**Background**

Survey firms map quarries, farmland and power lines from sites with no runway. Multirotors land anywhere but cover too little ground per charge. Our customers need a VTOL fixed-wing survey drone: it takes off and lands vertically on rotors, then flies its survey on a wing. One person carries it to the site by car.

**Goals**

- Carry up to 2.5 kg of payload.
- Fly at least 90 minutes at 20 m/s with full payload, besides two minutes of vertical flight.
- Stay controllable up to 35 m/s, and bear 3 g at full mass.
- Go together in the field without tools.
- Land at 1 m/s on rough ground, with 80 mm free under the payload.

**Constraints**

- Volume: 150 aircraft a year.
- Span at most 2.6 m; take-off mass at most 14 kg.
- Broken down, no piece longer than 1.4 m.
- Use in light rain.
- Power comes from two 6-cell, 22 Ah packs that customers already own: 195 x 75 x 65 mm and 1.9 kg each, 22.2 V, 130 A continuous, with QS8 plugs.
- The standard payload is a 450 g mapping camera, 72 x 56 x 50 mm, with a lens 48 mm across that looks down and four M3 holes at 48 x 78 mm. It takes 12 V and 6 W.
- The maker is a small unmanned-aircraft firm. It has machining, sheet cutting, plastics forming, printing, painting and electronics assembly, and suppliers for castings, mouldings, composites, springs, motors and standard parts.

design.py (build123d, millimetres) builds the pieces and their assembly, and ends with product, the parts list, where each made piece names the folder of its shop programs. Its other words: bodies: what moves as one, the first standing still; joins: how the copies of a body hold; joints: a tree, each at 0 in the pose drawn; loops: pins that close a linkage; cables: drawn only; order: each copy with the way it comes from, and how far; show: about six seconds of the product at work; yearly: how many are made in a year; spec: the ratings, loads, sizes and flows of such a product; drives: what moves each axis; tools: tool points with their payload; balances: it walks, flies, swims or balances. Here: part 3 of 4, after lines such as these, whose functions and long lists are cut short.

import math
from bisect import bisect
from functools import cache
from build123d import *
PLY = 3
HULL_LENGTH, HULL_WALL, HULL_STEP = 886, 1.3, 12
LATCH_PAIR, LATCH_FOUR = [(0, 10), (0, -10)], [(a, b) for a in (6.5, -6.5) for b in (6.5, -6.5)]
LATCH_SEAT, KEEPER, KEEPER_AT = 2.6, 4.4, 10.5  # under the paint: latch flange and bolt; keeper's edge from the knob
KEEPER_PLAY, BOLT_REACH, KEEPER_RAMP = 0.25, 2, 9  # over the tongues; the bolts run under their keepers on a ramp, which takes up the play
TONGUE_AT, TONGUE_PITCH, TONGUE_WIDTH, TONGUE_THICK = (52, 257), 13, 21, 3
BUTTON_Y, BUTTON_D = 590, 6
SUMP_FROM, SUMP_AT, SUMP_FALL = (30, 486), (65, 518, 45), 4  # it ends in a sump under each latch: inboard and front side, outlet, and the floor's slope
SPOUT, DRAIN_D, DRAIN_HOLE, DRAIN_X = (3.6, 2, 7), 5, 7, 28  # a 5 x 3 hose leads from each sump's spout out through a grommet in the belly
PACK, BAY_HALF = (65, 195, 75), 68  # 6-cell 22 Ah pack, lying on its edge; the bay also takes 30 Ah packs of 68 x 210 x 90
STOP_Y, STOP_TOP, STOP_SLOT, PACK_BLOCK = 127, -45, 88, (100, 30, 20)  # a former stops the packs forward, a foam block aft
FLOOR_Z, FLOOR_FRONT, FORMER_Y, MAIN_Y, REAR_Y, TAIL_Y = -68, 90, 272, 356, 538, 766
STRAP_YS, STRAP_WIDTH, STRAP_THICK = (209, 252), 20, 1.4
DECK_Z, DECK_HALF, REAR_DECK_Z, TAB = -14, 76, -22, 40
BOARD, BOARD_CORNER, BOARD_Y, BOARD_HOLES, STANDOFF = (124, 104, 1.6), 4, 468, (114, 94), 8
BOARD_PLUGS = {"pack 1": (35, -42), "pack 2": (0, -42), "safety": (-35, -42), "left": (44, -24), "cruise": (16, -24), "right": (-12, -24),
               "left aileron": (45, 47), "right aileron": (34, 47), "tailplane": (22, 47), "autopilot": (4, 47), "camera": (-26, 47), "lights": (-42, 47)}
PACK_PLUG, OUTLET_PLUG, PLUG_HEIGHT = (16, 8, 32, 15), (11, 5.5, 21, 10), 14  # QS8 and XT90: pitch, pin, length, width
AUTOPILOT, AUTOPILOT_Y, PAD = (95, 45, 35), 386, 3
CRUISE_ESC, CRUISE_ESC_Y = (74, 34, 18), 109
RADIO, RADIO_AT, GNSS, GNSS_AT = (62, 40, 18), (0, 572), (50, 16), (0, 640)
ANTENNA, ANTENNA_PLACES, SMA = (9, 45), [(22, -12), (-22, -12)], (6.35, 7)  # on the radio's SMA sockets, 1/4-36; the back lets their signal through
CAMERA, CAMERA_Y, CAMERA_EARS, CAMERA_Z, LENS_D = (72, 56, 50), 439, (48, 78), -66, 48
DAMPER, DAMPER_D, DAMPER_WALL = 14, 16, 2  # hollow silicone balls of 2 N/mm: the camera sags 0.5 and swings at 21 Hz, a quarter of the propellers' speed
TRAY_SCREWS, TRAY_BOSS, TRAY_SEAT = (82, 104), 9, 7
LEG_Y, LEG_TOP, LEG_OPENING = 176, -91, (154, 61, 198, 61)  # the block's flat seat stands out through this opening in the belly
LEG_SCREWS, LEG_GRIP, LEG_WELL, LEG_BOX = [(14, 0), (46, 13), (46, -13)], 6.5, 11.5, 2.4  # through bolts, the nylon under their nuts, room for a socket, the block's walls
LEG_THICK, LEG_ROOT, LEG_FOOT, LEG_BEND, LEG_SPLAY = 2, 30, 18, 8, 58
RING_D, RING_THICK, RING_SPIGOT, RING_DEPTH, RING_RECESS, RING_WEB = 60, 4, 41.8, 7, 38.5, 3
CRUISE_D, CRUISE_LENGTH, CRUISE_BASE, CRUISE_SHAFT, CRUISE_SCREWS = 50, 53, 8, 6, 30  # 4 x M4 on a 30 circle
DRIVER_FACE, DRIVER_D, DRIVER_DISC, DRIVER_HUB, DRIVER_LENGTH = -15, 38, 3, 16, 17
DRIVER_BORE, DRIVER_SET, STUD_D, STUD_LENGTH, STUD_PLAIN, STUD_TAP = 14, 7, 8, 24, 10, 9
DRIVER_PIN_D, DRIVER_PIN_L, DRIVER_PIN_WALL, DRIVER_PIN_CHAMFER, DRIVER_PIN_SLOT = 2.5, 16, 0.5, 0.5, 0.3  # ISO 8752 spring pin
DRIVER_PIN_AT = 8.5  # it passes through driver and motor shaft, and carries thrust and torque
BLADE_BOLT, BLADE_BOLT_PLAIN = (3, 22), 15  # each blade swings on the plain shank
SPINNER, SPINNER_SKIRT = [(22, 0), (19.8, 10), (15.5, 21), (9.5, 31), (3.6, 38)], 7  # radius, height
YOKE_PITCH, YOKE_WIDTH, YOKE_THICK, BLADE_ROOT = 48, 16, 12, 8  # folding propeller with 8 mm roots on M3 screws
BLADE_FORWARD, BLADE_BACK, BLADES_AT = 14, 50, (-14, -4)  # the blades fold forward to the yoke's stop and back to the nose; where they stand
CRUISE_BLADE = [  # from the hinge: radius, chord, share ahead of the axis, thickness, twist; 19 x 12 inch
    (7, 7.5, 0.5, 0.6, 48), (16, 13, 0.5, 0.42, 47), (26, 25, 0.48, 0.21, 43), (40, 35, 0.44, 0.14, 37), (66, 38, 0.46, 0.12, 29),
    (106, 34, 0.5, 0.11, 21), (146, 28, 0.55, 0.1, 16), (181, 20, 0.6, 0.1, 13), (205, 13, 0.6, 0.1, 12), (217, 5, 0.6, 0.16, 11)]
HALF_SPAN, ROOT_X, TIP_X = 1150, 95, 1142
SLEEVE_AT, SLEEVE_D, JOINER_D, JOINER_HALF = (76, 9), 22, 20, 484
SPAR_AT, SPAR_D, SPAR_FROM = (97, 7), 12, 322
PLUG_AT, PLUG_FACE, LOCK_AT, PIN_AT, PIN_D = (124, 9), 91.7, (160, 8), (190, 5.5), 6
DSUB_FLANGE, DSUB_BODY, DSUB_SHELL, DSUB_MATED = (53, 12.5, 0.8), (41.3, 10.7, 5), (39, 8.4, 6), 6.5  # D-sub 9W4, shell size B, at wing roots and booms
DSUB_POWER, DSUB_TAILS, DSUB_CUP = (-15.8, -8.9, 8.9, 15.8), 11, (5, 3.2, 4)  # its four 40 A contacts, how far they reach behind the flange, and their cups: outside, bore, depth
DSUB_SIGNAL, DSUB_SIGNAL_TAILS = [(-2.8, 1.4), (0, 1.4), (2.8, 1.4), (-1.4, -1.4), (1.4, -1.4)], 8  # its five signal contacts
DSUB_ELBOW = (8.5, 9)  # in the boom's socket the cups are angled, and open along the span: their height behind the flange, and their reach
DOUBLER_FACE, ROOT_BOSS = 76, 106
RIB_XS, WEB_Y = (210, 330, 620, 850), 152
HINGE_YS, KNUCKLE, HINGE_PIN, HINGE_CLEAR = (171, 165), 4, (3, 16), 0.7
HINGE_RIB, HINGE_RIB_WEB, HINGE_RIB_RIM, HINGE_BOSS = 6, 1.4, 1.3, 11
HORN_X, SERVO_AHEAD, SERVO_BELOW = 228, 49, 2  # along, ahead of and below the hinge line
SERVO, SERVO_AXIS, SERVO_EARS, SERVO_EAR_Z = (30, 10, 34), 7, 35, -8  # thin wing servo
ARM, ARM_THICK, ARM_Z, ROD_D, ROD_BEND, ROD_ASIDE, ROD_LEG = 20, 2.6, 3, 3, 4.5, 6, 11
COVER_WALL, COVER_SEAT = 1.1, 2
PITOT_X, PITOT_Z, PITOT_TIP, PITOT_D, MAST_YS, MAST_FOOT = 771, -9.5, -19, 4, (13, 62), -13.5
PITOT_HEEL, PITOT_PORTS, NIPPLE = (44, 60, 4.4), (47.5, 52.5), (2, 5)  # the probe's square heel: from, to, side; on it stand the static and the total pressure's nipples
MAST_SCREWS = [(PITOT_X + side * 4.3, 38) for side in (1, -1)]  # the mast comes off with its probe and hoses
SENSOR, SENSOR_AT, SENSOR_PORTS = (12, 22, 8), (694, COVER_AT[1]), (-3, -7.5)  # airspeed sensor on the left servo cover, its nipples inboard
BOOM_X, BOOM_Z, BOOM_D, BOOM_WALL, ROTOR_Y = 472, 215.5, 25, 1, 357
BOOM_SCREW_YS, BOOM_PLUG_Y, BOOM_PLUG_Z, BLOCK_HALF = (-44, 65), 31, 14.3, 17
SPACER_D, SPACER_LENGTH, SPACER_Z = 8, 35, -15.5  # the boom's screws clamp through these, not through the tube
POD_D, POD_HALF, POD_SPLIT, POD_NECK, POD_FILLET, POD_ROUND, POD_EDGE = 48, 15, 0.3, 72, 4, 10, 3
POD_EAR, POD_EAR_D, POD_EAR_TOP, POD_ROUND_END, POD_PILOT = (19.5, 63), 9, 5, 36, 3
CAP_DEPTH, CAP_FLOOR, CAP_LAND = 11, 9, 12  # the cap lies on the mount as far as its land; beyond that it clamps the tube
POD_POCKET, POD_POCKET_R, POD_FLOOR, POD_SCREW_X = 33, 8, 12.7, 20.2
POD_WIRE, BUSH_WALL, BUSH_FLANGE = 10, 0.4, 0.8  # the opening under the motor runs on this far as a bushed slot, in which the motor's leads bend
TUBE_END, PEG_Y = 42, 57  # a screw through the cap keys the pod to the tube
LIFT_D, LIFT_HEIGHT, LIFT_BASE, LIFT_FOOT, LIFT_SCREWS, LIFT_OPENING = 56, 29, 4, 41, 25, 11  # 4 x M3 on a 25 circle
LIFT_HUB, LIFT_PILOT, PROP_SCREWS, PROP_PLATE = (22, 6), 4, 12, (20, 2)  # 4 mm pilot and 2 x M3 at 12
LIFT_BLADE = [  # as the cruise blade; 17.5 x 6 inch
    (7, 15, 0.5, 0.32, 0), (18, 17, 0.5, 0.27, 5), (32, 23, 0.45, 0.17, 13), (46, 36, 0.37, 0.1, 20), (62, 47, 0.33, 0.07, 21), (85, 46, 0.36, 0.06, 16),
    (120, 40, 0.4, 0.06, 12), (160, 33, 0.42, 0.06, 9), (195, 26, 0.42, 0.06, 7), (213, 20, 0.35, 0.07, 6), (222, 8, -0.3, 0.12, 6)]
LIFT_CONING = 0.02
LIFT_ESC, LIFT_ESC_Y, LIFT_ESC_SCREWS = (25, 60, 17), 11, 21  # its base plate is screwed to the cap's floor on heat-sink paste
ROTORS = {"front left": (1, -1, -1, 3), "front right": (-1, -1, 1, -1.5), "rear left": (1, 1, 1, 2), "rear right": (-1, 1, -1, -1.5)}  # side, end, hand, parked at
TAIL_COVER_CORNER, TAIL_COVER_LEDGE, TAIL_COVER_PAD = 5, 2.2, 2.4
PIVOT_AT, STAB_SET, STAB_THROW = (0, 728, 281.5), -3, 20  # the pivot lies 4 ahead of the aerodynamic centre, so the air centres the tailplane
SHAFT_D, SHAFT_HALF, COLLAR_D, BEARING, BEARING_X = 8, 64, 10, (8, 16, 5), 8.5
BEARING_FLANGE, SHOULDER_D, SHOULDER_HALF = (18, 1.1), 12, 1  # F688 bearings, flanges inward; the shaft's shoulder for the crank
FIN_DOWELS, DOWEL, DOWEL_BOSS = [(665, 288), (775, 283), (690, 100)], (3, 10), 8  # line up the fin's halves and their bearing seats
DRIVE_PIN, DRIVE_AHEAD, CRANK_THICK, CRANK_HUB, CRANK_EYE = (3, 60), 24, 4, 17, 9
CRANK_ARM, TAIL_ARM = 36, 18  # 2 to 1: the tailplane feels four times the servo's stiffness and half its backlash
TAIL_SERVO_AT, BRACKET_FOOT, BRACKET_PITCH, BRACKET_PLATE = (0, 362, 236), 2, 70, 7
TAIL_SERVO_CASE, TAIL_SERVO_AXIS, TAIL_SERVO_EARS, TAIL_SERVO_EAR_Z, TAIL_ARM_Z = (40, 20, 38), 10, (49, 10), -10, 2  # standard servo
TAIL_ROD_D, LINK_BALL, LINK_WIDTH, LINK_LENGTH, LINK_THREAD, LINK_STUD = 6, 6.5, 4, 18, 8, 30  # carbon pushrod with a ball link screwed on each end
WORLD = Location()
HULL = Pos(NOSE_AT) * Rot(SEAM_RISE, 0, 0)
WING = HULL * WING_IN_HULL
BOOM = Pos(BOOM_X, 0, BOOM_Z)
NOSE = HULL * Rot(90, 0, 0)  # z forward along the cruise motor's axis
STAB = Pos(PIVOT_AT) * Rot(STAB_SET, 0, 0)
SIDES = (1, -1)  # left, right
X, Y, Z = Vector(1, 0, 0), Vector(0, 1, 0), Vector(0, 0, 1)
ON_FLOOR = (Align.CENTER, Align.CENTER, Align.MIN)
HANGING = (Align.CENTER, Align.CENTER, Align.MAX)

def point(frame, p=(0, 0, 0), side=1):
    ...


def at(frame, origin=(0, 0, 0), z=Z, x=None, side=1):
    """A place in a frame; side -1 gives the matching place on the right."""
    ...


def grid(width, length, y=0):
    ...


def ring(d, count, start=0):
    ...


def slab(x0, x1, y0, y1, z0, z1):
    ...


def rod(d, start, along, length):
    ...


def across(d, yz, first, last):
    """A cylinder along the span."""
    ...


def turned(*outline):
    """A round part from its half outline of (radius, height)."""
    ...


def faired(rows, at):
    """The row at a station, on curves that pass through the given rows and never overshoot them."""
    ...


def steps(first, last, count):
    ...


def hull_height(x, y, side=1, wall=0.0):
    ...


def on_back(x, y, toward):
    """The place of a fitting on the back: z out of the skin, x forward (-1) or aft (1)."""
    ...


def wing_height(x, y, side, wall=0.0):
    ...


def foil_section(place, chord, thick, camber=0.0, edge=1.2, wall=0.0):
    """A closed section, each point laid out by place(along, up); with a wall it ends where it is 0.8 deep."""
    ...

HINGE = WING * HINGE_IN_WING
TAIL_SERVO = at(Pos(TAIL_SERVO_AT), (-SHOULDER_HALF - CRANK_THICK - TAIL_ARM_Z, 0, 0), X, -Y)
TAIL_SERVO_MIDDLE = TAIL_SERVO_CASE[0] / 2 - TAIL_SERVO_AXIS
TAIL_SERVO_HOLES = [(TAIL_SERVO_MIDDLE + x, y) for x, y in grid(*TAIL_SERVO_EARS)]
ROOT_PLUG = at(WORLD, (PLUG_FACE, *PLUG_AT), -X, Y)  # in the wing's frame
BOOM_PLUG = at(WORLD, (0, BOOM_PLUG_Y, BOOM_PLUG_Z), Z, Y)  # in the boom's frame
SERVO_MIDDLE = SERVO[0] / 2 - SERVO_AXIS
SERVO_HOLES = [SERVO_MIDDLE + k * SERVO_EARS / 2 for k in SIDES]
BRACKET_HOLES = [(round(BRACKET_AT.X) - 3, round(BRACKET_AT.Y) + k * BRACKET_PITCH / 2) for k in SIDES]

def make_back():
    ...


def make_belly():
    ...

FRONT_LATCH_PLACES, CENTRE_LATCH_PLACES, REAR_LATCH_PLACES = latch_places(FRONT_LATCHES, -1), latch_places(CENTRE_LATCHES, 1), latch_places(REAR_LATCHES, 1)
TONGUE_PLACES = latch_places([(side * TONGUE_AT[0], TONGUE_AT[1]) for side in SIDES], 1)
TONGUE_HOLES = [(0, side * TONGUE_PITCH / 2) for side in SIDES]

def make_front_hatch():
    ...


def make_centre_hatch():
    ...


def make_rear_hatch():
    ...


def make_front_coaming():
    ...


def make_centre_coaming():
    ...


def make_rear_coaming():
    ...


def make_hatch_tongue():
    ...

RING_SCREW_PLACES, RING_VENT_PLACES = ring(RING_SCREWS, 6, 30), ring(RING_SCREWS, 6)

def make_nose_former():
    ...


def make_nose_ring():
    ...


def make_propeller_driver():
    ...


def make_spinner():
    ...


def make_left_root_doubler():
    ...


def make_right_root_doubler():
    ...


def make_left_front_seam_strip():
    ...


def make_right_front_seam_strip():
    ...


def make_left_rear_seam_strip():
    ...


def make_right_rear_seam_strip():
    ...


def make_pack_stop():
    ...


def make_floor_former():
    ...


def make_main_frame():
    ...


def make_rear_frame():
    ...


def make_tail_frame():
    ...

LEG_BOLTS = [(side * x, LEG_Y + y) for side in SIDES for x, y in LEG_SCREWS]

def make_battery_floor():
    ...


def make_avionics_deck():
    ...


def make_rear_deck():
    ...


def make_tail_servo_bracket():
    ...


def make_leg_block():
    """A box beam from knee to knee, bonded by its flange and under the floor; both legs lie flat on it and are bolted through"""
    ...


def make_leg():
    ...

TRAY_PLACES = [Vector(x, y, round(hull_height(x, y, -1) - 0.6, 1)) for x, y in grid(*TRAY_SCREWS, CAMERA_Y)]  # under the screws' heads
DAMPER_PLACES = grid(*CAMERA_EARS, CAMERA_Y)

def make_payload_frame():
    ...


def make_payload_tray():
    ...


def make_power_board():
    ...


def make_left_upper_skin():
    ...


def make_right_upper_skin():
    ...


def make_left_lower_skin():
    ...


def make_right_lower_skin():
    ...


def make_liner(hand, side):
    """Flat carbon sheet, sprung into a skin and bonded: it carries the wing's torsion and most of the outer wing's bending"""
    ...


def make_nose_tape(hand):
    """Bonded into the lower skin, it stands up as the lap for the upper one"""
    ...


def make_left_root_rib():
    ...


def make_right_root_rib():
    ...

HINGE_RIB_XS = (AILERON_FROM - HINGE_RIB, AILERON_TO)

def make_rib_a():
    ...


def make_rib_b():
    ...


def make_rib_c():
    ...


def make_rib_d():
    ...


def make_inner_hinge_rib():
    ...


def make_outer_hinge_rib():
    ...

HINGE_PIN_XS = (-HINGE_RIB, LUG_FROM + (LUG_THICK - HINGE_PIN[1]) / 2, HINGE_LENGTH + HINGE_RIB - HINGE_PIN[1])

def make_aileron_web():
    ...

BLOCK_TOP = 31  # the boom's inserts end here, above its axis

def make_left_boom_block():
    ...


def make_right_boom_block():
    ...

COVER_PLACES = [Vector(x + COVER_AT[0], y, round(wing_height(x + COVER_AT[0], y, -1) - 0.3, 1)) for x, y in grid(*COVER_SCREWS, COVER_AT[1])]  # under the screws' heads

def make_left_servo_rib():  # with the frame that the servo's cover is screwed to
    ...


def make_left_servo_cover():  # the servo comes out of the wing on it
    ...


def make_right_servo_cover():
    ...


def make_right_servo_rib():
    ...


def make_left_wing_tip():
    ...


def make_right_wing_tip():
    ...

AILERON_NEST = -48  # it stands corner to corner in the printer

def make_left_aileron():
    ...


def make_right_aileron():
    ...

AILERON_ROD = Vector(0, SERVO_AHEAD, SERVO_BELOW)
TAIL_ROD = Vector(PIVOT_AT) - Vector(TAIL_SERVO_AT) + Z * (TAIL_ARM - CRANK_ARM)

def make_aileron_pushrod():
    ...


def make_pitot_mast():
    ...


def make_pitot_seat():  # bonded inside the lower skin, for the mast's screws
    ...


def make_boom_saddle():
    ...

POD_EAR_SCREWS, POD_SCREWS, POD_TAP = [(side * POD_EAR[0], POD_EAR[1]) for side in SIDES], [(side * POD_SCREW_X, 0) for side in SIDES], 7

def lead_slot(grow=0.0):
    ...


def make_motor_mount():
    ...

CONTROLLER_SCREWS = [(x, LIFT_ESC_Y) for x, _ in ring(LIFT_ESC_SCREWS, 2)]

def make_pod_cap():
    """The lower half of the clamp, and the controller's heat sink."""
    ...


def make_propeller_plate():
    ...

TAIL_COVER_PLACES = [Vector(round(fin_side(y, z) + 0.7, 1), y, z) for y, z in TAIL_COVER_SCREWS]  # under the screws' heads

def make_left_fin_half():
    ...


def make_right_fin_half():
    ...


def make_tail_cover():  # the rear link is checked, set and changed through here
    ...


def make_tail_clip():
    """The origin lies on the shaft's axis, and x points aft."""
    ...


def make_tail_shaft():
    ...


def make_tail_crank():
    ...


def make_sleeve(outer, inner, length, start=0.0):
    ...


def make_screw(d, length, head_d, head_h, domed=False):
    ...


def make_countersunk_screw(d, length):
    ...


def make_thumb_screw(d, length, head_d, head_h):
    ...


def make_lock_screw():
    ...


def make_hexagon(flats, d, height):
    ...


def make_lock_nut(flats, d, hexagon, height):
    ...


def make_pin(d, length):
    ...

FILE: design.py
def make_case(size, radius):
    with BuildPart() as case:
        Box(*size, align=ON_FLOOR)
        fillet(case.edges().filter_by(Axis.Z), radius)
        chamfer(case.edges().group_by(Axis.Z)[-1], min(0.8, size[2] / 4))
    return case.part


def make_controller(size):
    with BuildPart() as controller:
        add(make_case(size, 2))
        with Locations((0, 0, size[2])):
            with GridLocations(0, 4, 1, int(size[1] / 4) - 1):
                Box(size[0], 2, size[2] / 2, mode=Mode.SUBTRACT)  # heat sink
    return controller.part


def make_lift_controller():
    with BuildPart() as controller:
        add(make_case(LIFT_ESC, 3))
        add([rod(2, (x, y, 0), Z, 4) for x, y in ring(LIFT_ESC_SCREWS, 2)], mode=Mode.SUBTRACT)
    return controller.part


def make_radio():
    with BuildPart() as radio:
        add(make_controller(RADIO))
        with Locations(*ANTENNA_PLACES):
            Cylinder(ANTENNA[0] / 2, RADIO[2], align=ON_FLOOR)
            Cylinder(SMA[0] / 2, RADIO[2] + SMA[1], align=ON_FLOOR)
    return radio.part


def make_antenna():
    (d, length), (thread, deep) = ANTENNA, SMA
    return turned((thread / 2, 0), (d / 2, 0), (d / 2, 12), (d / 2 - 1, length - 1), (d / 2 - 2, length), (0, length), (0, deep + 0.5), (thread / 2, deep + 0.5))


def make_safety_plug():
    pitch, pin, length, width = PACK_PLUG
    with BuildPart() as plug:
        add(make_case((length, width, 26), 4))
        with GridLocations(pitch, 0, 2, 1):
            Cylinder(pin / 2 - 0.1, BOARD[2] + 1, align=HANGING)
    return plug.part


def make_autopilot():
    with BuildPart() as autopilot:
        add(make_case((AUTOPILOT[0], AUTOPILOT[1], 17), 4))
        add(make_case((38, 38, AUTOPILOT[2]), 5))  # inertial unit
        with Locations(*[(side * x, y, 17) for side in SIDES for x in (26, 34, 42) for y in (-11, 11)]):
            Box(5, 14, 6, mode=Mode.SUBTRACT)  # sockets
    return autopilot.part


def make_satellite_receiver():
    with BuildPart() as receiver:
        Cylinder(GNSS[0] / 2, GNSS[1], align=ON_FLOOR)
        fillet(receiver.edges().group_by(Axis.Z)[-1], 4)
    return receiver.part


def make_camera():
    with BuildPart() as camera:
        add(Pos(0, 0, -8) * make_case(CAMERA, 6))
        with BuildSketch():
            RectangleRounded(CAMERA_EARS[0] + 10, CAMERA_EARS[1] + 10, 5)
            with Locations(*grid(*CAMERA_EARS)):
                Circle(1.7, mode=Mode.SUBTRACT)
        extrude(amount=2.5)
        add(turned((0, 0), (LENS_D / 2, 0), (LENS_D / 2, -30), (LENS_D / 2 - 4, -30), (LENS_D / 2 - 7, -27), (0, -28)))
    return camera.part


def make_damper():
    """A vented ball between two bonded ends: a stud below, a tapped boss above."""
    r, middle = DAMPER_D / 2, DAMPER / 2
    with BuildPart() as damper:
        with BuildSketch(Plane.XZ):
            with BuildLine():
                Polyline((4, 1), (4, 0), (1.5, 0), (1.5, -5), (0, -5), (0, DAMPER - 4.5), (1.5, DAMPER - 4.5), (1.5, DAMPER), (4, DAMPER), (4, DAMPER - 1))
                ThreePointArc((4, DAMPER - 1), (r, middle), (4, 1))
            make_face()
            with BuildLine():
                Polyline((3.6, 1 + DAMPER_WALL), (0, 1 + DAMPER_WALL), (0, DAMPER - 5.5), (2.6, DAMPER - 5.5), (2.6, DAMPER - 1 - DAMPER_WALL), (3.6, DAMPER - 1 - DAMPER_WALL))
                ThreePointArc((3.6, DAMPER - 1 - DAMPER_WALL), (r - DAMPER_WALL, middle), (3.6, 1 + DAMPER_WALL))
            make_face(mode=Mode.SUBTRACT)
        revolve(axis=Axis.Z)
        add(rod(1.5, (0, 4, middle), Y, r), mode=Mode.SUBTRACT)
    return damper.part


def make_pack():
    with BuildPart() as pack:
        Box(*PACK, align=ON_FLOOR)
        fillet(pack.edges(), 6)
    return pack.part


def make_strap():
    with BuildPart() as strap:
        with BuildSketch(Plane.XZ):
            with Locations((0, (PACK[2] - PLY) / 2)):
                RectangleRounded(2 * PACK[0] + 2 * STRAP_THICK, PACK[2] + PLY + 2 * STRAP_THICK, STRAP_THICK + 0.1)
                Rectangle(2 * PACK[0], PACK[2] + PLY, mode=Mode.SUBTRACT)
        extrude(amount=STRAP_WIDTH / 2, both=True)
    return strap.part


def make_latch_case():
    with BuildPart() as case:
        with BuildSketch(Plane.XY.offset(-LATCH_SEAT)):
            RectangleRounded(18, 25, 3)
            with Locations(*LATCH_PAIR, *LATCH_FOUR):
                Circle(1, mode=Mode.SUBTRACT)
        extrude(amount=-2)
        add(slab(-18, 8, -3.4, 3.4, -9, -LATCH_SEAT - 1))  # barrel with the spring
        add([slab(-13, 9.5, -1.6, 1.6, -KEEPER - 3.15, -KEEPER + 0.05), slab(-7.5, 3, -1.6, 1.6, -6, 0)], mode=Mode.SUBTRACT)
    return case.part


def make_latch_bolt():
    with BuildPart() as bolt:
        with BuildSketch(Plane.XZ):
            Polygon((-7, -KEEPER - 3.05), (KEEPER_AT + BOLT_REACH - 1.3, -KEEPER - 3.05), (KEEPER_AT + BOLT_REACH, -KEEPER - 0.4), (KEEPER_AT + BOLT_REACH, -KEEPER - 0.05), (2.5, -KEEPER - 0.05),
                    (2.5, 2.5), (1.5, 3.5), (-1.5, 3.5), (-2.5, 2.5), (-2.5, -KEEPER - 0.05), (-7, -KEEPER - 0.05), align=None)
        extrude(amount=1.5, both=True)
    return bolt.part


def d_outline(length, width):
    """The D of a D-sub connector, its wide side toward +y."""
    lean = width / 2 * math.tan(math.radians(10))
    with BuildSketch() as outline:
        Polygon((lean - length / 2, -width / 2), (length / 2 - lean, -width / 2), (length / 2 + lean, width / 2), (-length / 2 - lean, width / 2), align=None)
        fillet(outline.vertices(), 0.28 * width)
    return outline.sketch


def connector_back(face, toward, angled=False):
    """Flange, body and solder cups, from the flange's face toward +z or -z; angled cups open toward +y."""
    (cup, bore, deep), (high, reach) = DSUB_CUP, DSUB_ELBOW
    with BuildPart() as back:
        with BuildSketch(Plane.XY.offset(face)):
            RectangleRounded(*DSUB_FLANGE[:2], 1)
            with GridLocations(47, 0, 2, 1):
                Circle(1.55, mode=Mode.SUBTRACT)
        extrude(amount=toward * DSUB_FLANGE[2])
        extrude(Pos(0, 0, face) * d_outline(DSUB_BODY[0] - 1, DSUB_BODY[1]), amount=DSUB_BODY[2], dir=Z * toward)
        for x in DSUB_POWER:
            if angled:
                add([rod(cup - 1, (x, 0, face), Z * toward, high), rod(cup, (x, -cup / 2, face + toward * high), Y, reach + cup / 2)])
                add(rod(bore, (x, reach, face + toward * high), -Y, deep), mode=Mode.SUBTRACT)
            else:
                add(rod(cup, (x, 0, face), Z * toward, DSUB_TAILS))
                add(rod(bore, (x, 0, face + toward * DSUB_TAILS), -Z * toward, deep), mode=Mode.SUBTRACT)
        add([rod(1.6, (x, y, face), Z * toward, DSUB_SIGNAL_TAILS) for x, y in DSUB_SIGNAL])
    return back.part


def make_plug():
    length, width, deep = DSUB_SHELL
    with BuildPart() as plug:
        add(connector_back(0, -1))
        extrude(d_outline(length, width + 0.9), amount=deep, dir=Z)
        extrude(d_outline(length - 0.9, width), amount=deep, dir=Z, mode=Mode.SUBTRACT)
    return plug.part


def make_socket(angled=False):
    length, width, deep = DSUB_SHELL
    with BuildPart() as socket:
        add(connector_back(DSUB_MATED, 1, angled))
        extrude(Pos(0, 0, DSUB_MATED) * d_outline(length - 1.2, width - 0.3), amount=deep, dir=-Z)
    return socket.part


def make_flanged_ring():
    (_, outer, wide), (flange, thick) = BEARING, BEARING_FLANGE
    return turned((5.4, 0), (flange / 2, 0), (flange / 2, thick), (outer / 2, thick), (outer / 2, wide), (5.4, wide))


def make_driver_pin_pin():
    with BuildPart() as pin:
        with Locations((0, 0, -DRIVER_PIN_L / 2)):
            Cylinder(DRIVER_PIN_D / 2, DRIVER_PIN_L)
            chamfer(pin.edges().filter_by(GeomType.CIRCLE), DRIVER_PIN_CHAMFER, 0.5 * DRIVER_PIN_WALL)
            Cylinder(DRIVER_PIN_D / 2 - DRIVER_PIN_WALL, DRIVER_PIN_L, mode=Mode.SUBTRACT)
        with Locations((0, -DRIVER_PIN_D / 2, -DRIVER_PIN_L / 2)):
            Box(DRIVER_PIN_SLOT, DRIVER_PIN_D, DRIVER_PIN_L, mode=Mode.SUBTRACT)
    return pin.part


def make_ball_link():
    """The ball's centre is the origin, and the shank points to +x."""
    with BuildPart() as link:
        with BuildSketch():
            Circle(CRANK_EYE / 2)
            Rectangle(LINK_LENGTH / 2, 4.4, align=(Align.MIN, Align.CENTER))
        extrude(amount=1.7, both=True)
        add(across(TAIL_ROD_D, (0, 0), LINK_LENGTH - LINK_THREAD - 2, LINK_LENGTH))
        add(across(3, (0, 0), LINK_LENGTH - LINK_THREAD - 1, LINK_LENGTH), mode=Mode.SUBTRACT)
        Sphere(LINK_BALL / 2 + 0.02, mode=Mode.SUBTRACT)
    return link.part


def make_link_ball():
    with BuildPart() as ball:
        Sphere(LINK_BALL / 2)
        Cylinder(LINK_BALL, LINK_WIDTH, mode=Mode.INTERSECT)
        Hole(1.52)
    return ball.part


def make_boom():
    half = ROTOR_Y - TUBE_END
    with BuildPart() as boom:
        add(rod(BOOM_D, (0, -half, 0), Y, 2 * half))
        add(rod(BOOM_D - 2 * BOOM_WALL, (0, -half, 0), Y, 2 * half), mode=Mode.SUBTRACT)
        add([rod(SPACER_D + 0.3, (0, y, -20), Z, 40) for y in BOOM_SCREW_YS], mode=Mode.SUBTRACT)
        add([rod(3.1, (0, end * (ROTOR_Y - PEG_Y), 0), -Z, 20) for end in SIDES], mode=Mode.SUBTRACT)
        with BuildSketch(Plane(BOOM_PLUG)):
            RectangleRounded(DSUB_BODY[0] + 1, DSUB_BODY[1] + 0.5, 2.5)
        extrude(amount=-9, mode=Mode.SUBTRACT)
    return boom.part


def motor_base(d, foot, thick, length, screws, thread, bore):
    with BuildPart() as base:
        add(turned((0, 0), (foot / 2, 0), (d / 2, thick - 0.5), (d / 2, thick), (0, thick)))
        with BuildSketch():
            with PolarLocations(d * 0.26, 4):
                Circle(d * 0.09)  # air and leads
            with Locations(*ring(screws, 4, 45)):
                Circle(thread / 2)
        extrude(amount=thick, mode=Mode.SUBTRACT)
        Cylinder(bore / 2 + 4, length, align=ON_FLOOR)  # bearing tube that carries the stator
        Hole(bore / 2 + 0.05)
    return base.part


def motor_windings(d, first, last, bore):
    with BuildPart() as stator:
        with Locations((0, 0, (first + last) / 2)):
            Cylinder(d / 2, last - first - 6)
            Cylinder(d / 2 - 1, last - first)
            Cylinder(bore / 2 + 4, last, mode=Mode.SUBTRACT)
            with PolarLocations(d * 0.42, 12):
                Box(d * 0.3, d * 0.04, last, mode=Mode.SUBTRACT)  # between the coils
    return stator.part


def motor_bell(d, first, last):
    with BuildPart() as bell:
        add(turned((d / 2 - 2.7, first), (d / 2, first), (d / 2, last - 2), (d / 2 - 2, last), (0, last), (0, last - 2), (d / 2 - 2.7, last - 2)))
        with BuildSketch(Plane.XY.offset(last)):
            with PolarLocations(d * 0.34, 6, 30):
                RectangleRounded(d * 0.13, d * 0.22, 2)  # air windows
        extrude(amount=-2, mode=Mode.SUBTRACT)
    return bell.part


def make_lift_motor_base():
    return motor_base(POD_D + 2, LIFT_FOOT, LIFT_BASE, LIFT_HEIGHT - 6, LIFT_SCREWS, 3, 8)


def make_lift_motor_windings():
    return motor_windings(LIFT_D - 6, LIFT_BASE + 1, LIFT_HEIGHT - 6, 8)


def make_lift_motor_bell():
    with BuildPart() as bell:
        add(motor_bell(LIFT_D, LIFT_BASE + 0.5, LIFT_HEIGHT - 1))
        add(turned((0, 0.5), (4, 0.5), (4, LIFT_HEIGHT - 5.5), (LIFT_HUB[0] / 2, LIFT_HEIGHT - 5.5), (LIFT_HUB[0] / 2, LIFT_HEIGHT), (LIFT_PILOT / 2, LIFT_HEIGHT),
                   (LIFT_PILOT / 2, LIFT_HEIGHT + 7.5), (0, LIFT_HEIGHT + 7.5)))
        add([rod(3, (x, y, LIFT_HEIGHT), -Z, 5) for x, y in ring(PROP_SCREWS, 2)], mode=Mode.SUBTRACT)
    return bell.part


def make_cruise_motor_base():
    return motor_base(CRUISE_D, CRUISE_D, CRUISE_BASE, CRUISE_LENGTH - 3, CRUISE_SCREWS, 4, CRUISE_SHAFT + 2)


def make_cruise_motor_windings():
    return motor_windings(CRUISE_D - 6, CRUISE_BASE + 2, CRUISE_LENGTH - 4, CRUISE_SHAFT + 2)


def make_cruise_motor_bell():
    reach = RING_DEPTH - DRIVER_FACE - DRIVER_LENGTH + DRIVER_BORE - 1  # the shaft comes out through the base
    with BuildPart() as bell:
        add(motor_bell(CRUISE_D, CRUISE_BASE + 0.5, CRUISE_LENGTH))
        add(turned((0, -reach), (CRUISE_SHAFT / 2 - 0.01, -reach), (CRUISE_SHAFT / 2 - 0.01, 0), (CRUISE_SHAFT / 2 + 1, 0), (CRUISE_SHAFT / 2 + 1, CRUISE_LENGTH - 1), (0, CRUISE_LENGTH - 1)))
        add(slab(2.5, 4, -4, 4, -reach, 10 - reach), mode=Mode.SUBTRACT)  # flat
        add(rod(DRIVER_PIN_D, (0, -CRUISE_SHAFT, DRIVER_FACE - RING_DEPTH + DRIVER_PIN_AT), Y, 2 * CRUISE_SHAFT), mode=Mode.SUBTRACT)
    return bell.part


def blade(rows, hand, height=0.0, coning=0.0):
    """A blade along x; hand 1 turns counter-clockwise about z and pulls toward +z."""
    sections = []
    for r in [*steps(rows[0][0], rows[-3][0], 18), *steps(rows[-3][0], rows[-1][0], 4)[1:]]:
        chord, ahead, thick, twist = faired(rows, r)
        place = Pos(r, 0, height + coning * r) * Rot(hand * twist, 0, 0)
        sections.append(foil_section(lambda along, up: point(place, (0, hand * (ahead * chord - along), up)), chord, thick, 0.035 * min(r / 60, 1) ** 2, edge=0.5))
    return Solid.make_loft(sections)


def make_lift_propeller(hand):
    one = blade(LIFT_BLADE, hand, LIFT_HUB[1] / 2, LIFT_CONING)
    with BuildPart() as propeller:
        Cylinder(LIFT_HUB[0] / 2, LIFT_HUB[1], align=ON_FLOOR)
        add([one, Rot(0, 0, 180) * one])
        Hole(LIFT_PILOT / 2 + 0.03)
        with Locations(*ring(PROP_SCREWS, 2)):
            Hole(1.6)
    return propeller.part


def make_propeller_yoke():
    with BuildPart() as yoke:
        with BuildSketch(Plane.XZ):
            with Locations((0, YOKE_THICK / 2)):
                SlotCenterToCenter(YOKE_PITCH, YOKE_THICK)
                with GridLocations(YOKE_PITCH, 0, 2, 1):
                    Circle(1.53, mode=Mode.SUBTRACT)
        extrude(amount=YOKE_WIDTH / 2, both=True)
        with GridLocations(YOKE_PITCH, 0, 2, 1):
            Box(YOKE_THICK + 1, BLADE_ROOT + 0.1, 3 * YOKE_THICK, mode=Mode.SUBTRACT)
        Hole(STUD_D / 2 + 0.03)
    return yoke.part


def make_cruise_blade():
    with BuildPart() as cruise_blade:
        with BuildSketch(Plane.XZ):
            Polygon((0, -4.8), (11, -3.2), (11, 3.2), (0, 4.8), align=None)
            Circle(5)
            Circle(1.53, mode=Mode.SUBTRACT)
        extrude(amount=BLADE_ROOT / 2, both=True)
        add(blade(CRUISE_BLADE, 1))
    return cruise_blade.part


def make_servo_case():
    with BuildPart() as case:
        with Locations((SERVO_MIDDLE, 0)):
            Box(*SERVO, align=HANGING)
        fillet(case.edges().filter_by(Axis.Z), 1)
        with BuildSketch(Plane.XY.offset(SERVO_EAR_Z)):
            with Locations((SERVO_MIDDLE, 0)):
                RectangleRounded(SERVO_EARS + 5, SERVO[1], 2)
            with Locations(*[(x, 0) for x in SERVO_HOLES]):
                Circle(1.2, mode=Mode.SUBTRACT)
        extrude(amount=2)
        Hole(3.05, 4)
    return case.part


def make_servo_output():
    with BuildPart() as output:
        add(rod(6, (0, 0, -3.9), Z, 3.9 + ARM_Z))
        with BuildSketch(Plane.XY.offset(ARM_Z)):
            Circle(4.2)
            SlotCenterPoint((0, ARM / 2), (0, ARM), 6.4)
            with Locations((0, ARM)):
                Circle(ROD_D / 2 + 0.03, mode=Mode.SUBTRACT)
        extrude(amount=ARM_THICK / 2, both=True)
    return output.part


def make_tail_servo_case():
    with BuildPart() as case:
        with Locations((TAIL_SERVO_MIDDLE, 0)):
            Box(*TAIL_SERVO_CASE, align=HANGING)
        fillet(case.edges().filter_by(Axis.Z), 1.5)
        with BuildSketch(Plane.XY.offset(TAIL_SERVO_EAR_Z)):
            with Locations((TAIL_SERVO_MIDDLE, 0)):
                RectangleRounded(TAIL_SERVO_EARS[0] + 6, TAIL_SERVO_CASE[1] - 1, 2)
            with Locations(*TAIL_SERVO_HOLES):
                Circle(1.7, mode=Mode.SUBTRACT)
        extrude(amount=2.5)
        Hole(3.05, 4)
    return case.part


def make_tail_servo_output():
    with BuildPart() as output:
        add(rod(6, (0, 0, -3.9), Z, 3.9 + TAIL_ARM_Z))
        with BuildSketch(Plane.XY.offset(TAIL_ARM_Z)):
            Circle(6.5)
            SlotCenterPoint((0, TAIL_ARM / 2), (0, TAIL_ARM), 6.4)
            with Locations((0, TAIL_ARM)):
                Circle(1.5, mode=Mode.SUBTRACT)  # M3
        extrude(amount=CRANK_THICK)
    return output.part


def make_lead_bush():
    with BuildPart() as bush:
        extrude(lead_slot(-0.03), amount=POD_HALF - POD_FLOOR)
        extrude(lead_slot(BUSH_WALL), amount=-BUSH_FLANGE)
        extrude(lead_slot(-BUSH_WALL), amount=POD_HALF, both=True, mode=Mode.SUBTRACT)
    return bush.part


def make_grommet():
    """The skin's outside lies at z = 0."""
    bore, neck, top = DRAIN_D / 2, DRAIN_HOLE / 2, HULL_WALL + 0.1
    return turned((bore, -1), (neck + 0.3, -1), (neck + 1, -0.1), (neck, -0.1), (neck, top), (neck + 1, top), (neck + 1, top + 1), (bore, top + 1))


def make_pitot():
    """Along z from its tip. The bore leads to the rear nipple; four holes in the side lead, round the inner tube, to the front one."""
    (heel, end, side), (static, total), (d, high) = PITOT_HEEL, (y - PITOT_TIP for y in PITOT_PORTS), NIPPLE
    with BuildPart() as probe:
        add(turned((0, 0), (1.4, 0), (PITOT_D / 2, 3), (PITOT_D / 2, heel - PITOT_TIP), (0, heel - PITOT_TIP)))
        add(slab(-side / 2, side / 2, -side / 2, side / 2, heel - PITOT_TIP, end - PITOT_TIP))
        add([rod(d, (0, 0, z), -Y, side / 2 + high) for z in (static, total)])
        add([rod(1.2, (0, 0, 0), Z, total + 1), rod(1.1, (0, 0, total), -Y, 2 * high)], mode=Mode.SUBTRACT)
        add([make_sleeve(3.2, 2, static - 13, 14), rod(1.1, (0, -1.2, static), -Y, 2 * high)], mode=Mode.SUBTRACT)
        add([rod(0.6, (1.2 * x, 1.2 * y, 4 * PITOT_D), (x, y, 0), 1) for x, y in ring(2, 4, 45)], mode=Mode.SUBTRACT)
    return probe.part


def make_airspeed_sensor():
    with BuildPart() as sensor:
        add(make_case(SENSOR, 1))
        for y in SENSOR_PORTS:
            add(rod(NIPPLE[0], (0, y, SENSOR[2] / 2), -X, SENSOR[0] / 2 + NIPPLE[1]))
            add(rod(1.1, (0, y, SENSOR[2] / 2), -X, SENSOR[0]), mode=Mode.SUBTRACT)
    return sensor.part


def make_arming_button():
    return turned((0, -12), (BUTTON_D / 2, -12), (BUTTON_D / 2, 0.1), (4, 0.1), (4, 0.8), (2.4, 1), (2.2, 2), (0, 2.2))


# ---------------------------------------------------------------- places
def flat_rib(x, side, thick=PLY):
    return WING * Plane.YZ.offset(x if side > 0 else -x - thick).location


def upright(y):
    return HULL * Plane.XZ.offset(-y - PLY).location


def spanwise(frame, x, yz, side, outward=1):
    return at(frame, (x, *yz), X * outward, Y, side)


def pod(rotor):
    side, end = ROTORS[rotor][:2]
    return Pos(side * BOOM_X, end * ROTOR_Y, BOOM_Z) * Rot(0, 0, 90 + 90 * end)


def rotor_place(rotor, z=0):
    side, end, _, parked = ROTORS[rotor]
    return Pos(side * BOOM_X, end * ROTOR_Y, BOOM_Z + POD_HALF + z) * Rot(0, 0, 90 + parked)


FLIP = Rot(0, 180, 0)
PODS = [pod(rotor) for rotor in ROTORS]
LATCHES = [HULL * place for place in FRONT_LATCH_PLACES + CENTRE_LATCH_PLACES + REAR_LATCH_PLACES]
HATCH_SCREWS = [place * Pos(x, y, -0.15) for place, holes in zip(LATCHES, (LATCH_FOUR, *[LATCH_PAIR] * 3)) for x, y in holes]
TONGUE_SCREWS = [HULL * place * Pos(x, y, -0.15) for place in TONGUE_PLACES for x, y in TONGUE_HOLES]
CRUISE_MOTOR = NOSE * Pos(0, 0, -RING_DEPTH) * Rot(180, 0, 0)
DRIVER = NOSE * Pos(0, 0, -DRIVER_FACE)
BLADE_HINGES = [DRIVER * Rot(0, 0, turn) * Pos(YOKE_PITCH / 2, 0, YOKE_THICK / 2) for turn in (0, 180)]
DRAIN_END = Vector(DRAIN_X, SUMP_AT[1], hull_height(DRAIN_X, SUMP_AT[1], -1))
LEG_PLACES = [HULL * Pos(x, y, LEG_TOP) for x, y in LEG_BOLTS]
STANDOFFS = [HULL * Pos(x, y, DECK_Z) for x, y in grid(*BOARD_HOLES, BOARD_Y)] + [HULL * Pos(x, y, REAR_DECK_Z) for x, y in BRACKET_HOLES]
CARRIED = [BOARD[2]] * 4 + [BRACKET_FOOT] * 2  # what lies on each standoff
BOARD_PLACE = HULL * Pos(0, BOARD_Y, DECK_Z + STANDOFF)
PACK_BACK = MAIN_Y - PACK_BLOCK[1]
SERVO_IN_HINGE = Vector(HORN_X - ARM_Z, -SERVO_AHEAD, -SERVO_BELOW)
SERVOS = [at(HINGE, SERVO_IN_HINGE, X, Y, side) for side in SIDES]
RODS = [at(HINGE, SERVO_IN_HINGE + X * ARM_Z - Z * ARM, X, AILERON_ROD, side) for side in SIDES] + [at(Pos(TAIL_SERVO_AT), X * (LINK_WIDTH / 2 - SHOULDER_HALF) - Z * TAIL_ARM, X, TAIL_ROD)]
ROD_LENGTHS = [AILERON_ROD.length, AILERON_ROD.length, TAIL_ROD.length]
LINKS = [RODS[2], RODS[2] * Pos(TAIL_ROD.length, 0, 0) * Rot(0, 0, 180)]
TAIL_TUBE_FROM = LINK_LENGTH + 3  # a little of each stud stays free, for setting the length and for its lock nut
TAIL_TUBE = round(TAIL_ROD.length - 2 * TAIL_TUBE_FROM)
ROOT_PLUGS = [at(WING * ROOT_PLUG, x=X * side, side=side) for side in SIDES]
BOOM_PLUGS = [at(BOOM * BOOM_PLUG, x=X * side, side=side) for side in SIDES]  # the Ds face opposite ways, so that a boom mates with its own wing only
RADIO_PLACE = HULL * Pos(*RADIO_AT, REAR_DECK_Z)
SENSOR_PLACE = at(WING, (*SENSOR_AT, wing_height(*SENSOR_AT, -1, COVER_WALL) + 0.1), Vector(0, wing_height(SENSOR_AT[0], SENSOR_AT[1] - 8, -1) - wing_height(SENSOR_AT[0], SENSOR_AT[1] + 8, -1), 16), X)
COVER_SCREW_PLACES = [at(WING, p, -Z, side=side) for side in SIDES for p in COVER_PLACES]
RIGHT_HINGE = at(HINGE, (0, 0, 0), Z, -X, -1)

if __name__ == "__main__":
    cap_screw = {(d, length): make_screw(d, length, head, d) for d, length, head in ((2, 5, 3.8), (3, 6, 5.5), (3, 10, 5.5), (3, 16, 5.5), (4, 8, 7))}
    button_screw = {(d, length): make_screw(d, length, 1.9 * d, 0.55 * d, True) for d, length in ((2.5, 6), (2.5, 8), (3, 6), (3, 8), (3, 12), (4, 16))}
    insert = {d: make_sleeve(d + 1, d, length, -length) for d, length in ((2.5, 4), (3, 5), (4, 8), (5, 8))}
    hatch_screw, tongue_screw = make_countersunk_screw(2, 5), make_countersunk_screw(2, 8)
    servo_screw, boom_screw = make_screw(2.2, 6.5, 4.2, 1.8, True), make_thumb_screw(5, 45, 10, 9)
    latch_case, latch_bolt, tongue, leg, damper, pack, strap = make_latch_case(), make_latch_bolt(), make_hatch_tongue(), make_leg(), make_damper(), make_pack(), make_strap()
    standoff, lock_screw, hinge_pin, retainer = make_hexagon(5.5, 3, STANDOFF), make_lock_screw(), make_pin(*HINGE_PIN), make_sleeve(7, ROD_D - 0.09, 0.6)
    wing_sleeve, spar, incidence_pin = make_sleeve(SLEEVE_D, JOINER_D + 0.1, JOINER_HALF - 91), make_sleeve(SPAR_D, SPAR_D - 2, TIP_X - SPAR_FROM), make_pin(PIN_D, ROOT_BOSS - DOUBLER_FACE)
    plug, socket, antenna, dowel, blade_bolt, tail_servo_screw = make_plug(), make_socket(), make_antenna(), make_pin(*DOWEL), make_screw(*BLADE_BOLT, 5.5, 3), make_screw(2.9, 9.5, 5.6, 2.4, True)
    ball_link, link_ball, link_stud, link_nut = make_ball_link(), make_link_ball(), make_sleeve(3, 0, LINK_STUD, -LINK_STUD), make_hexagon(5.5, 3, 1.5)
    rib_a, rib_b, rib_c, rib_d, inner_rib, outer_rib, web = make_rib_a(), make_rib_b(), make_rib_c(), make_rib_d(), make_inner_hinge_rib(), make_outer_hinge_rib(), make_aileron_web()

    servo_case, servo_output, aileron_rod, tail_clip = make_servo_case(), make_servo_output(), make_aileron_pushrod(), make_tail_clip()
    boom, saddle, mount, pod_cap, lift_controller, plate = make_boom(), make_boom_saddle(), make_motor_mount(), make_pod_cap(), make_lift_controller(), make_propeller_plate()
    lift_base, lift_windings, lift_bell, propeller = make_lift_motor_base(), make_lift_motor_windings(), make_lift_motor_bell(), {hand: make_lift_propeller(hand) for hand in SIDES}
    lock_nut, lead_bush, grommet, spacer = make_lock_nut(5.5, 3, 2.4, 4), make_lead_bush(), make_grommet(), make_sleeve(SPACER_D, 5.3, SPACER_LENGTH)
    leg_washer, leg_nut, mast_screw, boom_socket = make_sleeve(9, 4.3, 0.8), make_lock_nut(7, 4, 2.9, 5), make_screw(2.2, 13, 4.2, 1.8, True), make_socket(angled=True)
    cruise_blade, inner_ring, outer_ring = make_cruise_blade(), make_sleeve(10.6, BEARING[0], BEARING[2]), make_flanged_ring()
    assembly = Compound(children=[
        HULL * make_belly(),  # Belly-1
        HULL * make_back(),  # Back-1
        HULL * make_front_coaming(),  # Front coaming-1
        HULL * make_centre_coaming(),  # Centre coaming-1
        HULL * make_rear_coaming(),  # Rear coaming-1
        HULL * make_front_hatch(),  # Front hatch-1
        HULL * make_centre_hatch(),  # Centre hatch-1
        HULL * make_rear_hatch(),  # Rear hatch-1
        *[place * latch_case for place in LATCHES],  # Latch case
        *[place * latch_bolt for place in LATCHES],  # Latch bolt
        *[HULL * place * Pos(0, 0, -KEEPER - 0.1 - TONGUE_THICK) * tongue for place in TONGUE_PLACES],  # Hatch tongue
        *[place * hatch_screw for place in HATCH_SCREWS],  # Hatch screw
        *[place * tongue_screw for place in TONGUE_SCREWS],  # Tongue screw
        HULL * on_back(0, BUTTON_Y, 1) * make_arming_button(),  # Arming button-1
        HULL * make_left_root_doubler(),  # Left root doubler-1
        HULL * make_right_root_doubler(),  # Right root doubler-1
        spanwise(WING, -88, SLEEVE_AT, 1) * make_sleeve(SLEEVE_D, JOINER_D + 0.1, 176),  # Centre sleeve-1
        *[place * socket for place in ROOT_PLUGS],  # Root socket
        HULL * make_left_front_seam_strip(),  # Left front seam strip-1
        HULL * make_right_front_seam_strip(),  # Right front seam strip-1
        HULL * make_left_rear_seam_strip(),  # Left rear seam strip-1
        HULL * make_right_rear_seam_strip(),  # Right rear seam strip-1
        upright(STOP_Y) * make_pack_stop(),  # Pack stop-1
        upright(FORMER_Y) * make_floor_former(),  # Floor former-1
        upright(MAIN_Y) * make_main_frame(),  # Main frame-1
        upright(REAR_Y) * make_rear_frame(),  # Rear frame-1
        upright(TAIL_Y) * make_tail_frame(),  # Tail frame-1
        HULL * Pos(0, 0, FLOOR_Z - PLY) * make_battery_floor(),  # Battery floor-1
        HULL * Pos(0, 0, DECK_Z - PLY) * make_avionics_deck(),  # Avionics deck-1
        HULL * Pos(0, 0, REAR_DECK_Z - PLY) * make_rear_deck(),  # Rear deck-1
        HULL * make_tail_servo_bracket(),  # Tail servo bracket-1
        HULL * make_leg_block(),  # Leg block-1
        *[HULL * Pos(0, LEG_Y, LEG_TOP) * Rot(0, 0, turn) * leg for turn in (0, 180)],  # Leg
        *[at(HULL, DRAIN_END, side=side) * grommet for side in SIDES],  # Drain grommet
        *[place * Pos(0, 0, -LEG_THICK) * FLIP * button_screw[4, 16] for place in LEG_PLACES],  # Leg screw
        *[place * Pos(0, 0, LEG_GRIP) * leg_washer for place in LEG_PLACES],  # Leg washer
        *[place * Pos(0, 0, LEG_GRIP + 0.8) * leg_nut for place in LEG_PLACES],  # Leg nut
        *[spanwise(WING, x, LOCK_AT, side, outward) * insert[4] for x, outward in ((ROOT_BOSS, 1), (DOUBLER_FACE, -1)) for side in SIDES],  # M4 insert
        HULL * make_nose_former(),  # Nose former-1
        *[NOSE * Pos(x, y) * insert[2.5] for x, y in RING_SCREW_PLACES],  # Nose insert
        NOSE * make_nose_ring(),  # Nose ring-1
        *[NOSE * Pos(x, y, RING_THICK) * button_screw[2.5, 8] for x, y in RING_SCREW_PLACES],  # Nose ring screw
        CRUISE_MOTOR * make_cruise_motor_base(),  # Cruise motor base-1
        CRUISE_MOTOR * make_cruise_motor_windings(),  # Cruise motor windings-1
        CRUISE_MOTOR * make_cruise_motor_bell(),  # Cruise motor bell-1
        *[NOSE * Pos(x, y, RING_WEB - RING_DEPTH) * cap_screw[4, 8] for x, y in ring(CRUISE_SCREWS, 4, 45)],  # Cruise motor screw
        DRIVER * make_propeller_driver(),  # Propeller driver-1
        at(DRIVER, (7.5, 0, -DRIVER_SET), X) * make_sleeve(4, 0, 5, -5),  # Driver set screw-1
        at(DRIVER, (0, DRIVER_PIN_L / 2, -DRIVER_PIN_AT), Y, Z) * make_driver_pin_pin(),  # Driver pin-1
        DRIVER * make_propeller_yoke(),  # Propeller yoke-1
        *[place * Rot(0, folded, 0) * cruise_blade for place, folded in zip(BLADE_HINGES, BLADES_AT)],  # Cruise blade
        *[at(place, (0, -YOKE_WIDTH / 2, 0), -Y) * blade_bolt for place in BLADE_HINGES],  # Blade screw
        *[at(place, (0, YOKE_WIDTH / 2, 0), Y) * lock_nut for place in BLADE_HINGES],  # Blade nut
        DRIVER * Pos(0, 0, YOKE_THICK) * make_sleeve(16, 8.4, 1.6),  # Propeller washer-1
        DRIVER * Pos(0, 0, YOKE_THICK + 1.6) * make_lock_nut(13, STUD_D, 6.8, 9.2),  # Propeller nut-1
        DRIVER * Pos(0, 0, -SPINNER_SKIRT) * make_spinner(),  # Spinner-1
        DRIVER * Pos(0, 0, SPINNER[-1][1] - SPINNER_SKIRT) * button_screw[3, 12],  # Spinner screw-1
        HULL * Pos(0, CRUISE_ESC_Y, FLOOR_Z) * make_controller(CRUISE_ESC),  # Cruise controller-1
        *[HULL * Pos(side * PACK[0] / 2, PACK_BACK - PACK[1] / 2, FLOOR_Z) * pack for side in SIDES],  # Pack
        HULL * Pos(0, (PACK_BACK + MAIN_Y) / 2, FLOOR_Z) * make_case(PACK_BLOCK, 2),  # Pack block-1
        *[HULL * Pos(0, y, FLOOR_Z) * strap for y in STRAP_YS],  # Pack strap
        *[place * standoff for place in STANDOFFS],  # Standoff
        BOARD_PLACE * make_power_board(),  # Power board-1
        *[place * button_screw[3, 6] for place in [p * Pos(0, 0, -PLY) * FLIP for p in STANDOFFS] + [p * Pos(0, 0, STANDOFF + z) for p, z in zip(STANDOFFS, CARRIED)]],  # Board screw
        BOARD_PLACE * Pos(*BOARD_PLUGS["safety"], BOARD[2]) * make_safety_plug(),  # Safety plug-1
        HULL * Pos(0, AUTOPILOT_Y, DECK_Z) * make_case((AUTOPILOT[0] - 5, AUTOPILOT[1] - 5, PAD), 4),  # Autopilot pad-1
        HULL * Pos(0, AUTOPILOT_Y, DECK_Z + PAD) * make_autopilot(),  # Autopilot-1
        RADIO_PLACE * make_radio(),  # Radio-1
        *[RADIO_PLACE * Pos(x, y, RADIO[2]) * antenna for x, y in ANTENNA_PLACES],  # Antenna
        HULL * Pos(*GNSS_AT, REAR_DECK_Z) * make_satellite_receiver(),  # Satellite receiver-1
        HULL * make_payload_frame(),  # Payload frame-1
        HULL * make_payload_tray(),  # Payload tray-1
        *[HULL * place * insert[3] for place in [Pos(p + Z * TRAY_SEAT) * FLIP for p in TRAY_PLACES] + [Pos(x, y, CAMERA_Z - DAMPER) for x, y in DAMPER_PLACES]],  # M3 insert
        *[HULL * Pos(p) * FLIP * button_screw[3, 12] for p in TRAY_PLACES],  # Tray screw
        *[HULL * Pos(x, y, CAMERA_Z - DAMPER) * damper for x, y in DAMPER_PLACES],  # Damper
        HULL * Pos(0, CAMERA_Y, CAMERA_Z) * make_camera(),  # Camera-1
        *[HULL * Pos(x, y, CAMERA_Z + 2.5) * button_screw[3, 6] for x, y in DAMPER_PLACES],  # Camera screw
        spanwise(WING, -JOINER_HALF, SLEEVE_AT, 1) * make_sleeve(JOINER_D, JOINER_D - 3, 2 * JOINER_HALF),  # Joiner-1
        *[spanwise(WING, DOUBLER_FACE, LOCK_AT, side, -1) * lock_screw for side in SIDES],  # Wing lock screw
        WING * make_left_upper_skin(),  # Left upper skin-1
        WING * make_left_lower_skin(),  # Left lower skin-1
        WING * make_right_upper_skin(),  # Right upper skin-1
        WING * make_right_lower_skin(),  # Right lower skin-1
        WING * make_liner(1, 1),  # Left upper liner-1
        WING * make_liner(1, -1),  # Left lower liner-1
        WING * make_liner(-1, 1),  # Right upper liner-1
        WING * make_liner(-1, -1),  # Right lower liner-1
        WING * make_nose_tape(1),  # Left nose tape-1
        WING * make_nose_tape(-1),  # Right nose tape-1
        WING * make_left_root_rib(),  # Left root rib-1
        WING * make_right_root_rib(),  # Right root rib-1
        WING * make_left_boom_block(),  # Left boom block-1
        WING * make_right_boom_block(),  # Right boom block-1
        WING * make_left_servo_rib(),  # Left servo rib-1
        WING * make_right_servo_rib(),  # Right servo rib-1
        WING * make_left_servo_cover(),  # Left servo cover-1
        WING * make_right_servo_cover(),  # Right servo cover-1
        WING * make_left_wing_tip(),  # Left wing tip-1
        WING * make_right_wing_tip(),  # Right wing tip-1
        *[flat_rib(RIB_XS[0], side) * rib_a for side in SIDES],  # Rib A
        *[flat_rib(RIB_XS[1], side) * rib_b for side in SIDES],  # Rib B
        *[flat_rib(RIB_XS[2], side) * rib_c for side in SIDES],  # Rib C
        *[flat_rib(RIB_XS[3], side) * rib_d for side in SIDES],  # Rib D
        *[flat_rib(HINGE_RIB_XS[0], side, HINGE_RIB) * inner_rib for side in SIDES],  # Inner hinge rib
        *[flat_rib(HINGE_RIB_XS[1], side, HINGE_RIB) * outer_rib for side in SIDES],  # Outer hinge rib
        *[at(WING, (0, WEB_Y + PLY * (side > 0), 0), Y * -side, X, side) * web for side in SIDES],  # Aileron web
        *[spanwise(WING, 91, SLEEVE_AT, side) * wing_sleeve for side in SIDES],  # Wing sleeve
        *[spanwise(WING, SPAR_FROM, SPAR_AT, side) * spar for side in SIDES],  # Spar
        *[spanwise(WING, DOUBLER_FACE, PIN_AT, side) * incidence_pin for side in SIDES],  # Incidence pin
        *[place * plug for place in ROOT_PLUGS],  # Root plug
        *[place * boom_socket for place in BOOM_PLUGS],  # Boom socket
        *[at(BOOM, (0, y, BLOCK_TOP), side=side) * insert[5] for side in SIDES for y in BOOM_SCREW_YS],  # M5 insert
        HINGE * Rot(0, 0, -AILERON_NEST) * make_left_aileron(),  # Left aileron-1
        RIGHT_HINGE * Rot(0, 0, AILERON_NEST) * make_right_aileron(),  # Right aileron-1
        *[spanwise(HINGE, x, (0, 0), side) * hinge_pin for side in SIDES for x in HINGE_PIN_XS],  # Hinge pin
        *[place * servo_case for place in SERVOS],  # Servo case
        *[place * servo_output for place in [p * Rot(0, 0, 180) for p in SERVOS[:1]] + SERVOS[1:]],  # Servo output
        *[place * servo_screw for place in [p * Pos(x, 0, SERVO_EAR_Z + 2) for p in SERVOS for x in SERVO_HOLES] + COVER_SCREW_PLACES],  # Servo screw
        *[place * aileron_rod for place in RODS[:2]],  # Aileron pushrod
        *[place * Pos(x, 0, -2.3) * retainer for place in RODS[:2] for x in (0, AILERON_ROD.length)],  # Rod retainer
        TAIL_SERVO * make_tail_servo_case(),  # Tail servo case-1
        TAIL_SERVO * make_tail_servo_output(),  # Tail servo output-1
        *[TAIL_SERVO * Pos(x, y, TAIL_SERVO_EAR_Z + 2.5) * tail_servo_screw for x, y in TAIL_SERVO_HOLES],  # Tail servo screw
        at(RODS[2], (TAIL_TUBE_FROM, 0, 0), X) * make_sleeve(TAIL_ROD_D, 3.1, TAIL_TUBE),  # Tail pushrod-1
        *[at(place, (LINK_LENGTH - LINK_THREAD, 0, 0), -X) * link_stud for place in LINKS],  # Link stud
        *[at(place, (LINK_LENGTH, 0, 0), X) * link_nut for place in LINKS],  # Link nut
        *[place * ball_link for place in LINKS],  # Ball link
        *[place * link_ball for place in LINKS],  # Link ball
        *[place * Pos(0, 0, LINK_WIDTH / 2) * button_screw[3, 8] for place in LINKS],  # Link screw
        WING * make_pitot_mast(),  # Pitot mast-1
        at(WING, (PITOT_X, PITOT_TIP, PITOT_Z), Y) * make_pitot(),  # Pitot tube-1
        WING * make_pitot_seat(),  # Pitot seat-1
        *[WING * Pos(x, y, MAST_FOOT) * FLIP * mast_screw for x, y in MAST_SCREWS],  # Mast screw
        SENSOR_PLACE * make_airspeed_sensor(),  # Airspeed sensor-1
        *[at(BOOM, side=side, x=X * side) * boom for side in SIDES],  # Boom
        *[at(BOOM, side=side, x=X * side) * saddle for side in SIDES],  # Boom saddle
        *[at(BOOM, (0, y, SPACER_Z), side=side) * spacer for side in SIDES for y in BOOM_SCREW_YS],  # Boom spacer
        *[place * plug for place in BOOM_PLUGS],  # Boom plug
        *[at(BOOM, (0, y, SPACER_Z), -Z) * boom_screw for y in BOOM_SCREW_YS],  # Left boom screw
        *[at(BOOM, (0, y, SPACER_Z), -Z, side=-1) * boom_screw for y in BOOM_SCREW_YS],  # Right boom screw
        *[place * mount for place in PODS],  # Motor mount
        *[place * Pos(0, 0, POD_FLOOR) * lead_bush for place in PODS],  # Lead bush
        *[place * FLIP * pod_cap for place in PODS],  # Pod cap
        *[place * Pos(0, LIFT_ESC_Y, -CAP_FLOOR) * lift_controller for place in PODS],  # Lift controller
        *[place * FLIP * Pos(x, y, CAP_DEPTH) * cap_screw[2, 5] for place in PODS for x, y in CONTROLLER_SCREWS],  # Controller screw
        *[place * FLIP * Pos(0, PEG_Y, POD_HALF) * cap_screw[3, 6] for place in PODS],  # Pod key screw
        *[place * FLIP * Pos(x, y, POD_EAR_TOP) * cap_screw[3, 10] for place in PODS for x, y in POD_EAR_SCREWS],  # Clamp screw
        *[place * FLIP * Pos(x, y, CAP_DEPTH) * cap_screw[3, 16] for place in PODS for x, y in POD_SCREWS],  # Pod screw
        *[place * Pos(0, 0, POD_HALF) * lift_base for place in PODS],  # Lift motor base
        *[place * Pos(0, 0, POD_HALF) * lift_windings for place in PODS],  # Lift motor windings
        *[rotor_place(rotor) * lift_bell for rotor in ROTORS],  # Lift motor bell
        *[place * Pos(x, y, POD_FLOOR) * FLIP * cap_screw[3, 6] for place in PODS for x, y in ring(LIFT_SCREWS, 4, 45)],  # Lift motor screw
        *[rotor_place(rotor, LIFT_HEIGHT) * propeller[-1] for rotor in ("front left", "rear right")],  # Clockwise propeller
        *[rotor_place(rotor, LIFT_HEIGHT) * propeller[1] for rotor in ("front right", "rear left")],  # Counter-clockwise propeller
        *[rotor_place(rotor, LIFT_HEIGHT + LIFT_HUB[1]) * plate for rotor in ROTORS],  # Propeller plate
        *[rotor_place(rotor, LIFT_HEIGHT + LIFT_HUB[1] + PROP_PLATE[1]) * Pos(x, y) * button_screw[3, 12] for rotor in ROTORS for x, y in ring(PROP_SCREWS, 2)],  # Propeller screw
        WORLD * make_left_fin_half(),  # Left fin half-1
        WORLD * make_right_fin_half(),  # Right fin half-1
        WORLD * make_tail_cover(),  # Tail cover-1
        *[at(WORLD, p - X * TAIL_COVER_PAD, X) * insert[2.5] for p in TAIL_COVER_PLACES],  # Tail cover insert
        *[at(WORLD, p, X) * button_screw[2.5, 6] for p in TAIL_COVER_PLACES],  # Tail cover screw
        *[spanwise(WORLD, -DOWEL[1] / 2, yz, 1) * dowel for yz in FIN_DOWELS],  # Fin dowel
        spanwise(STAB, 0, (0, 0), 1) * make_tail_shaft(),  # Tail shaft-1
        at(Pos(PIVOT_AT), (-SHOULDER_HALF - CRANK_THICK, 0, 0), X, Y) * make_tail_crank(),  # Tail crank-1
        spanwise(STAB, -DRIVE_PIN[1] / 2, (-DRIVE_AHEAD, 0), 1) * make_pin(*DRIVE_PIN),  # Drive pin-1
        *[spanwise(STAB, BEARING_X, (0, 0), side) * inner_ring for side in SIDES],  # Bearing inner ring
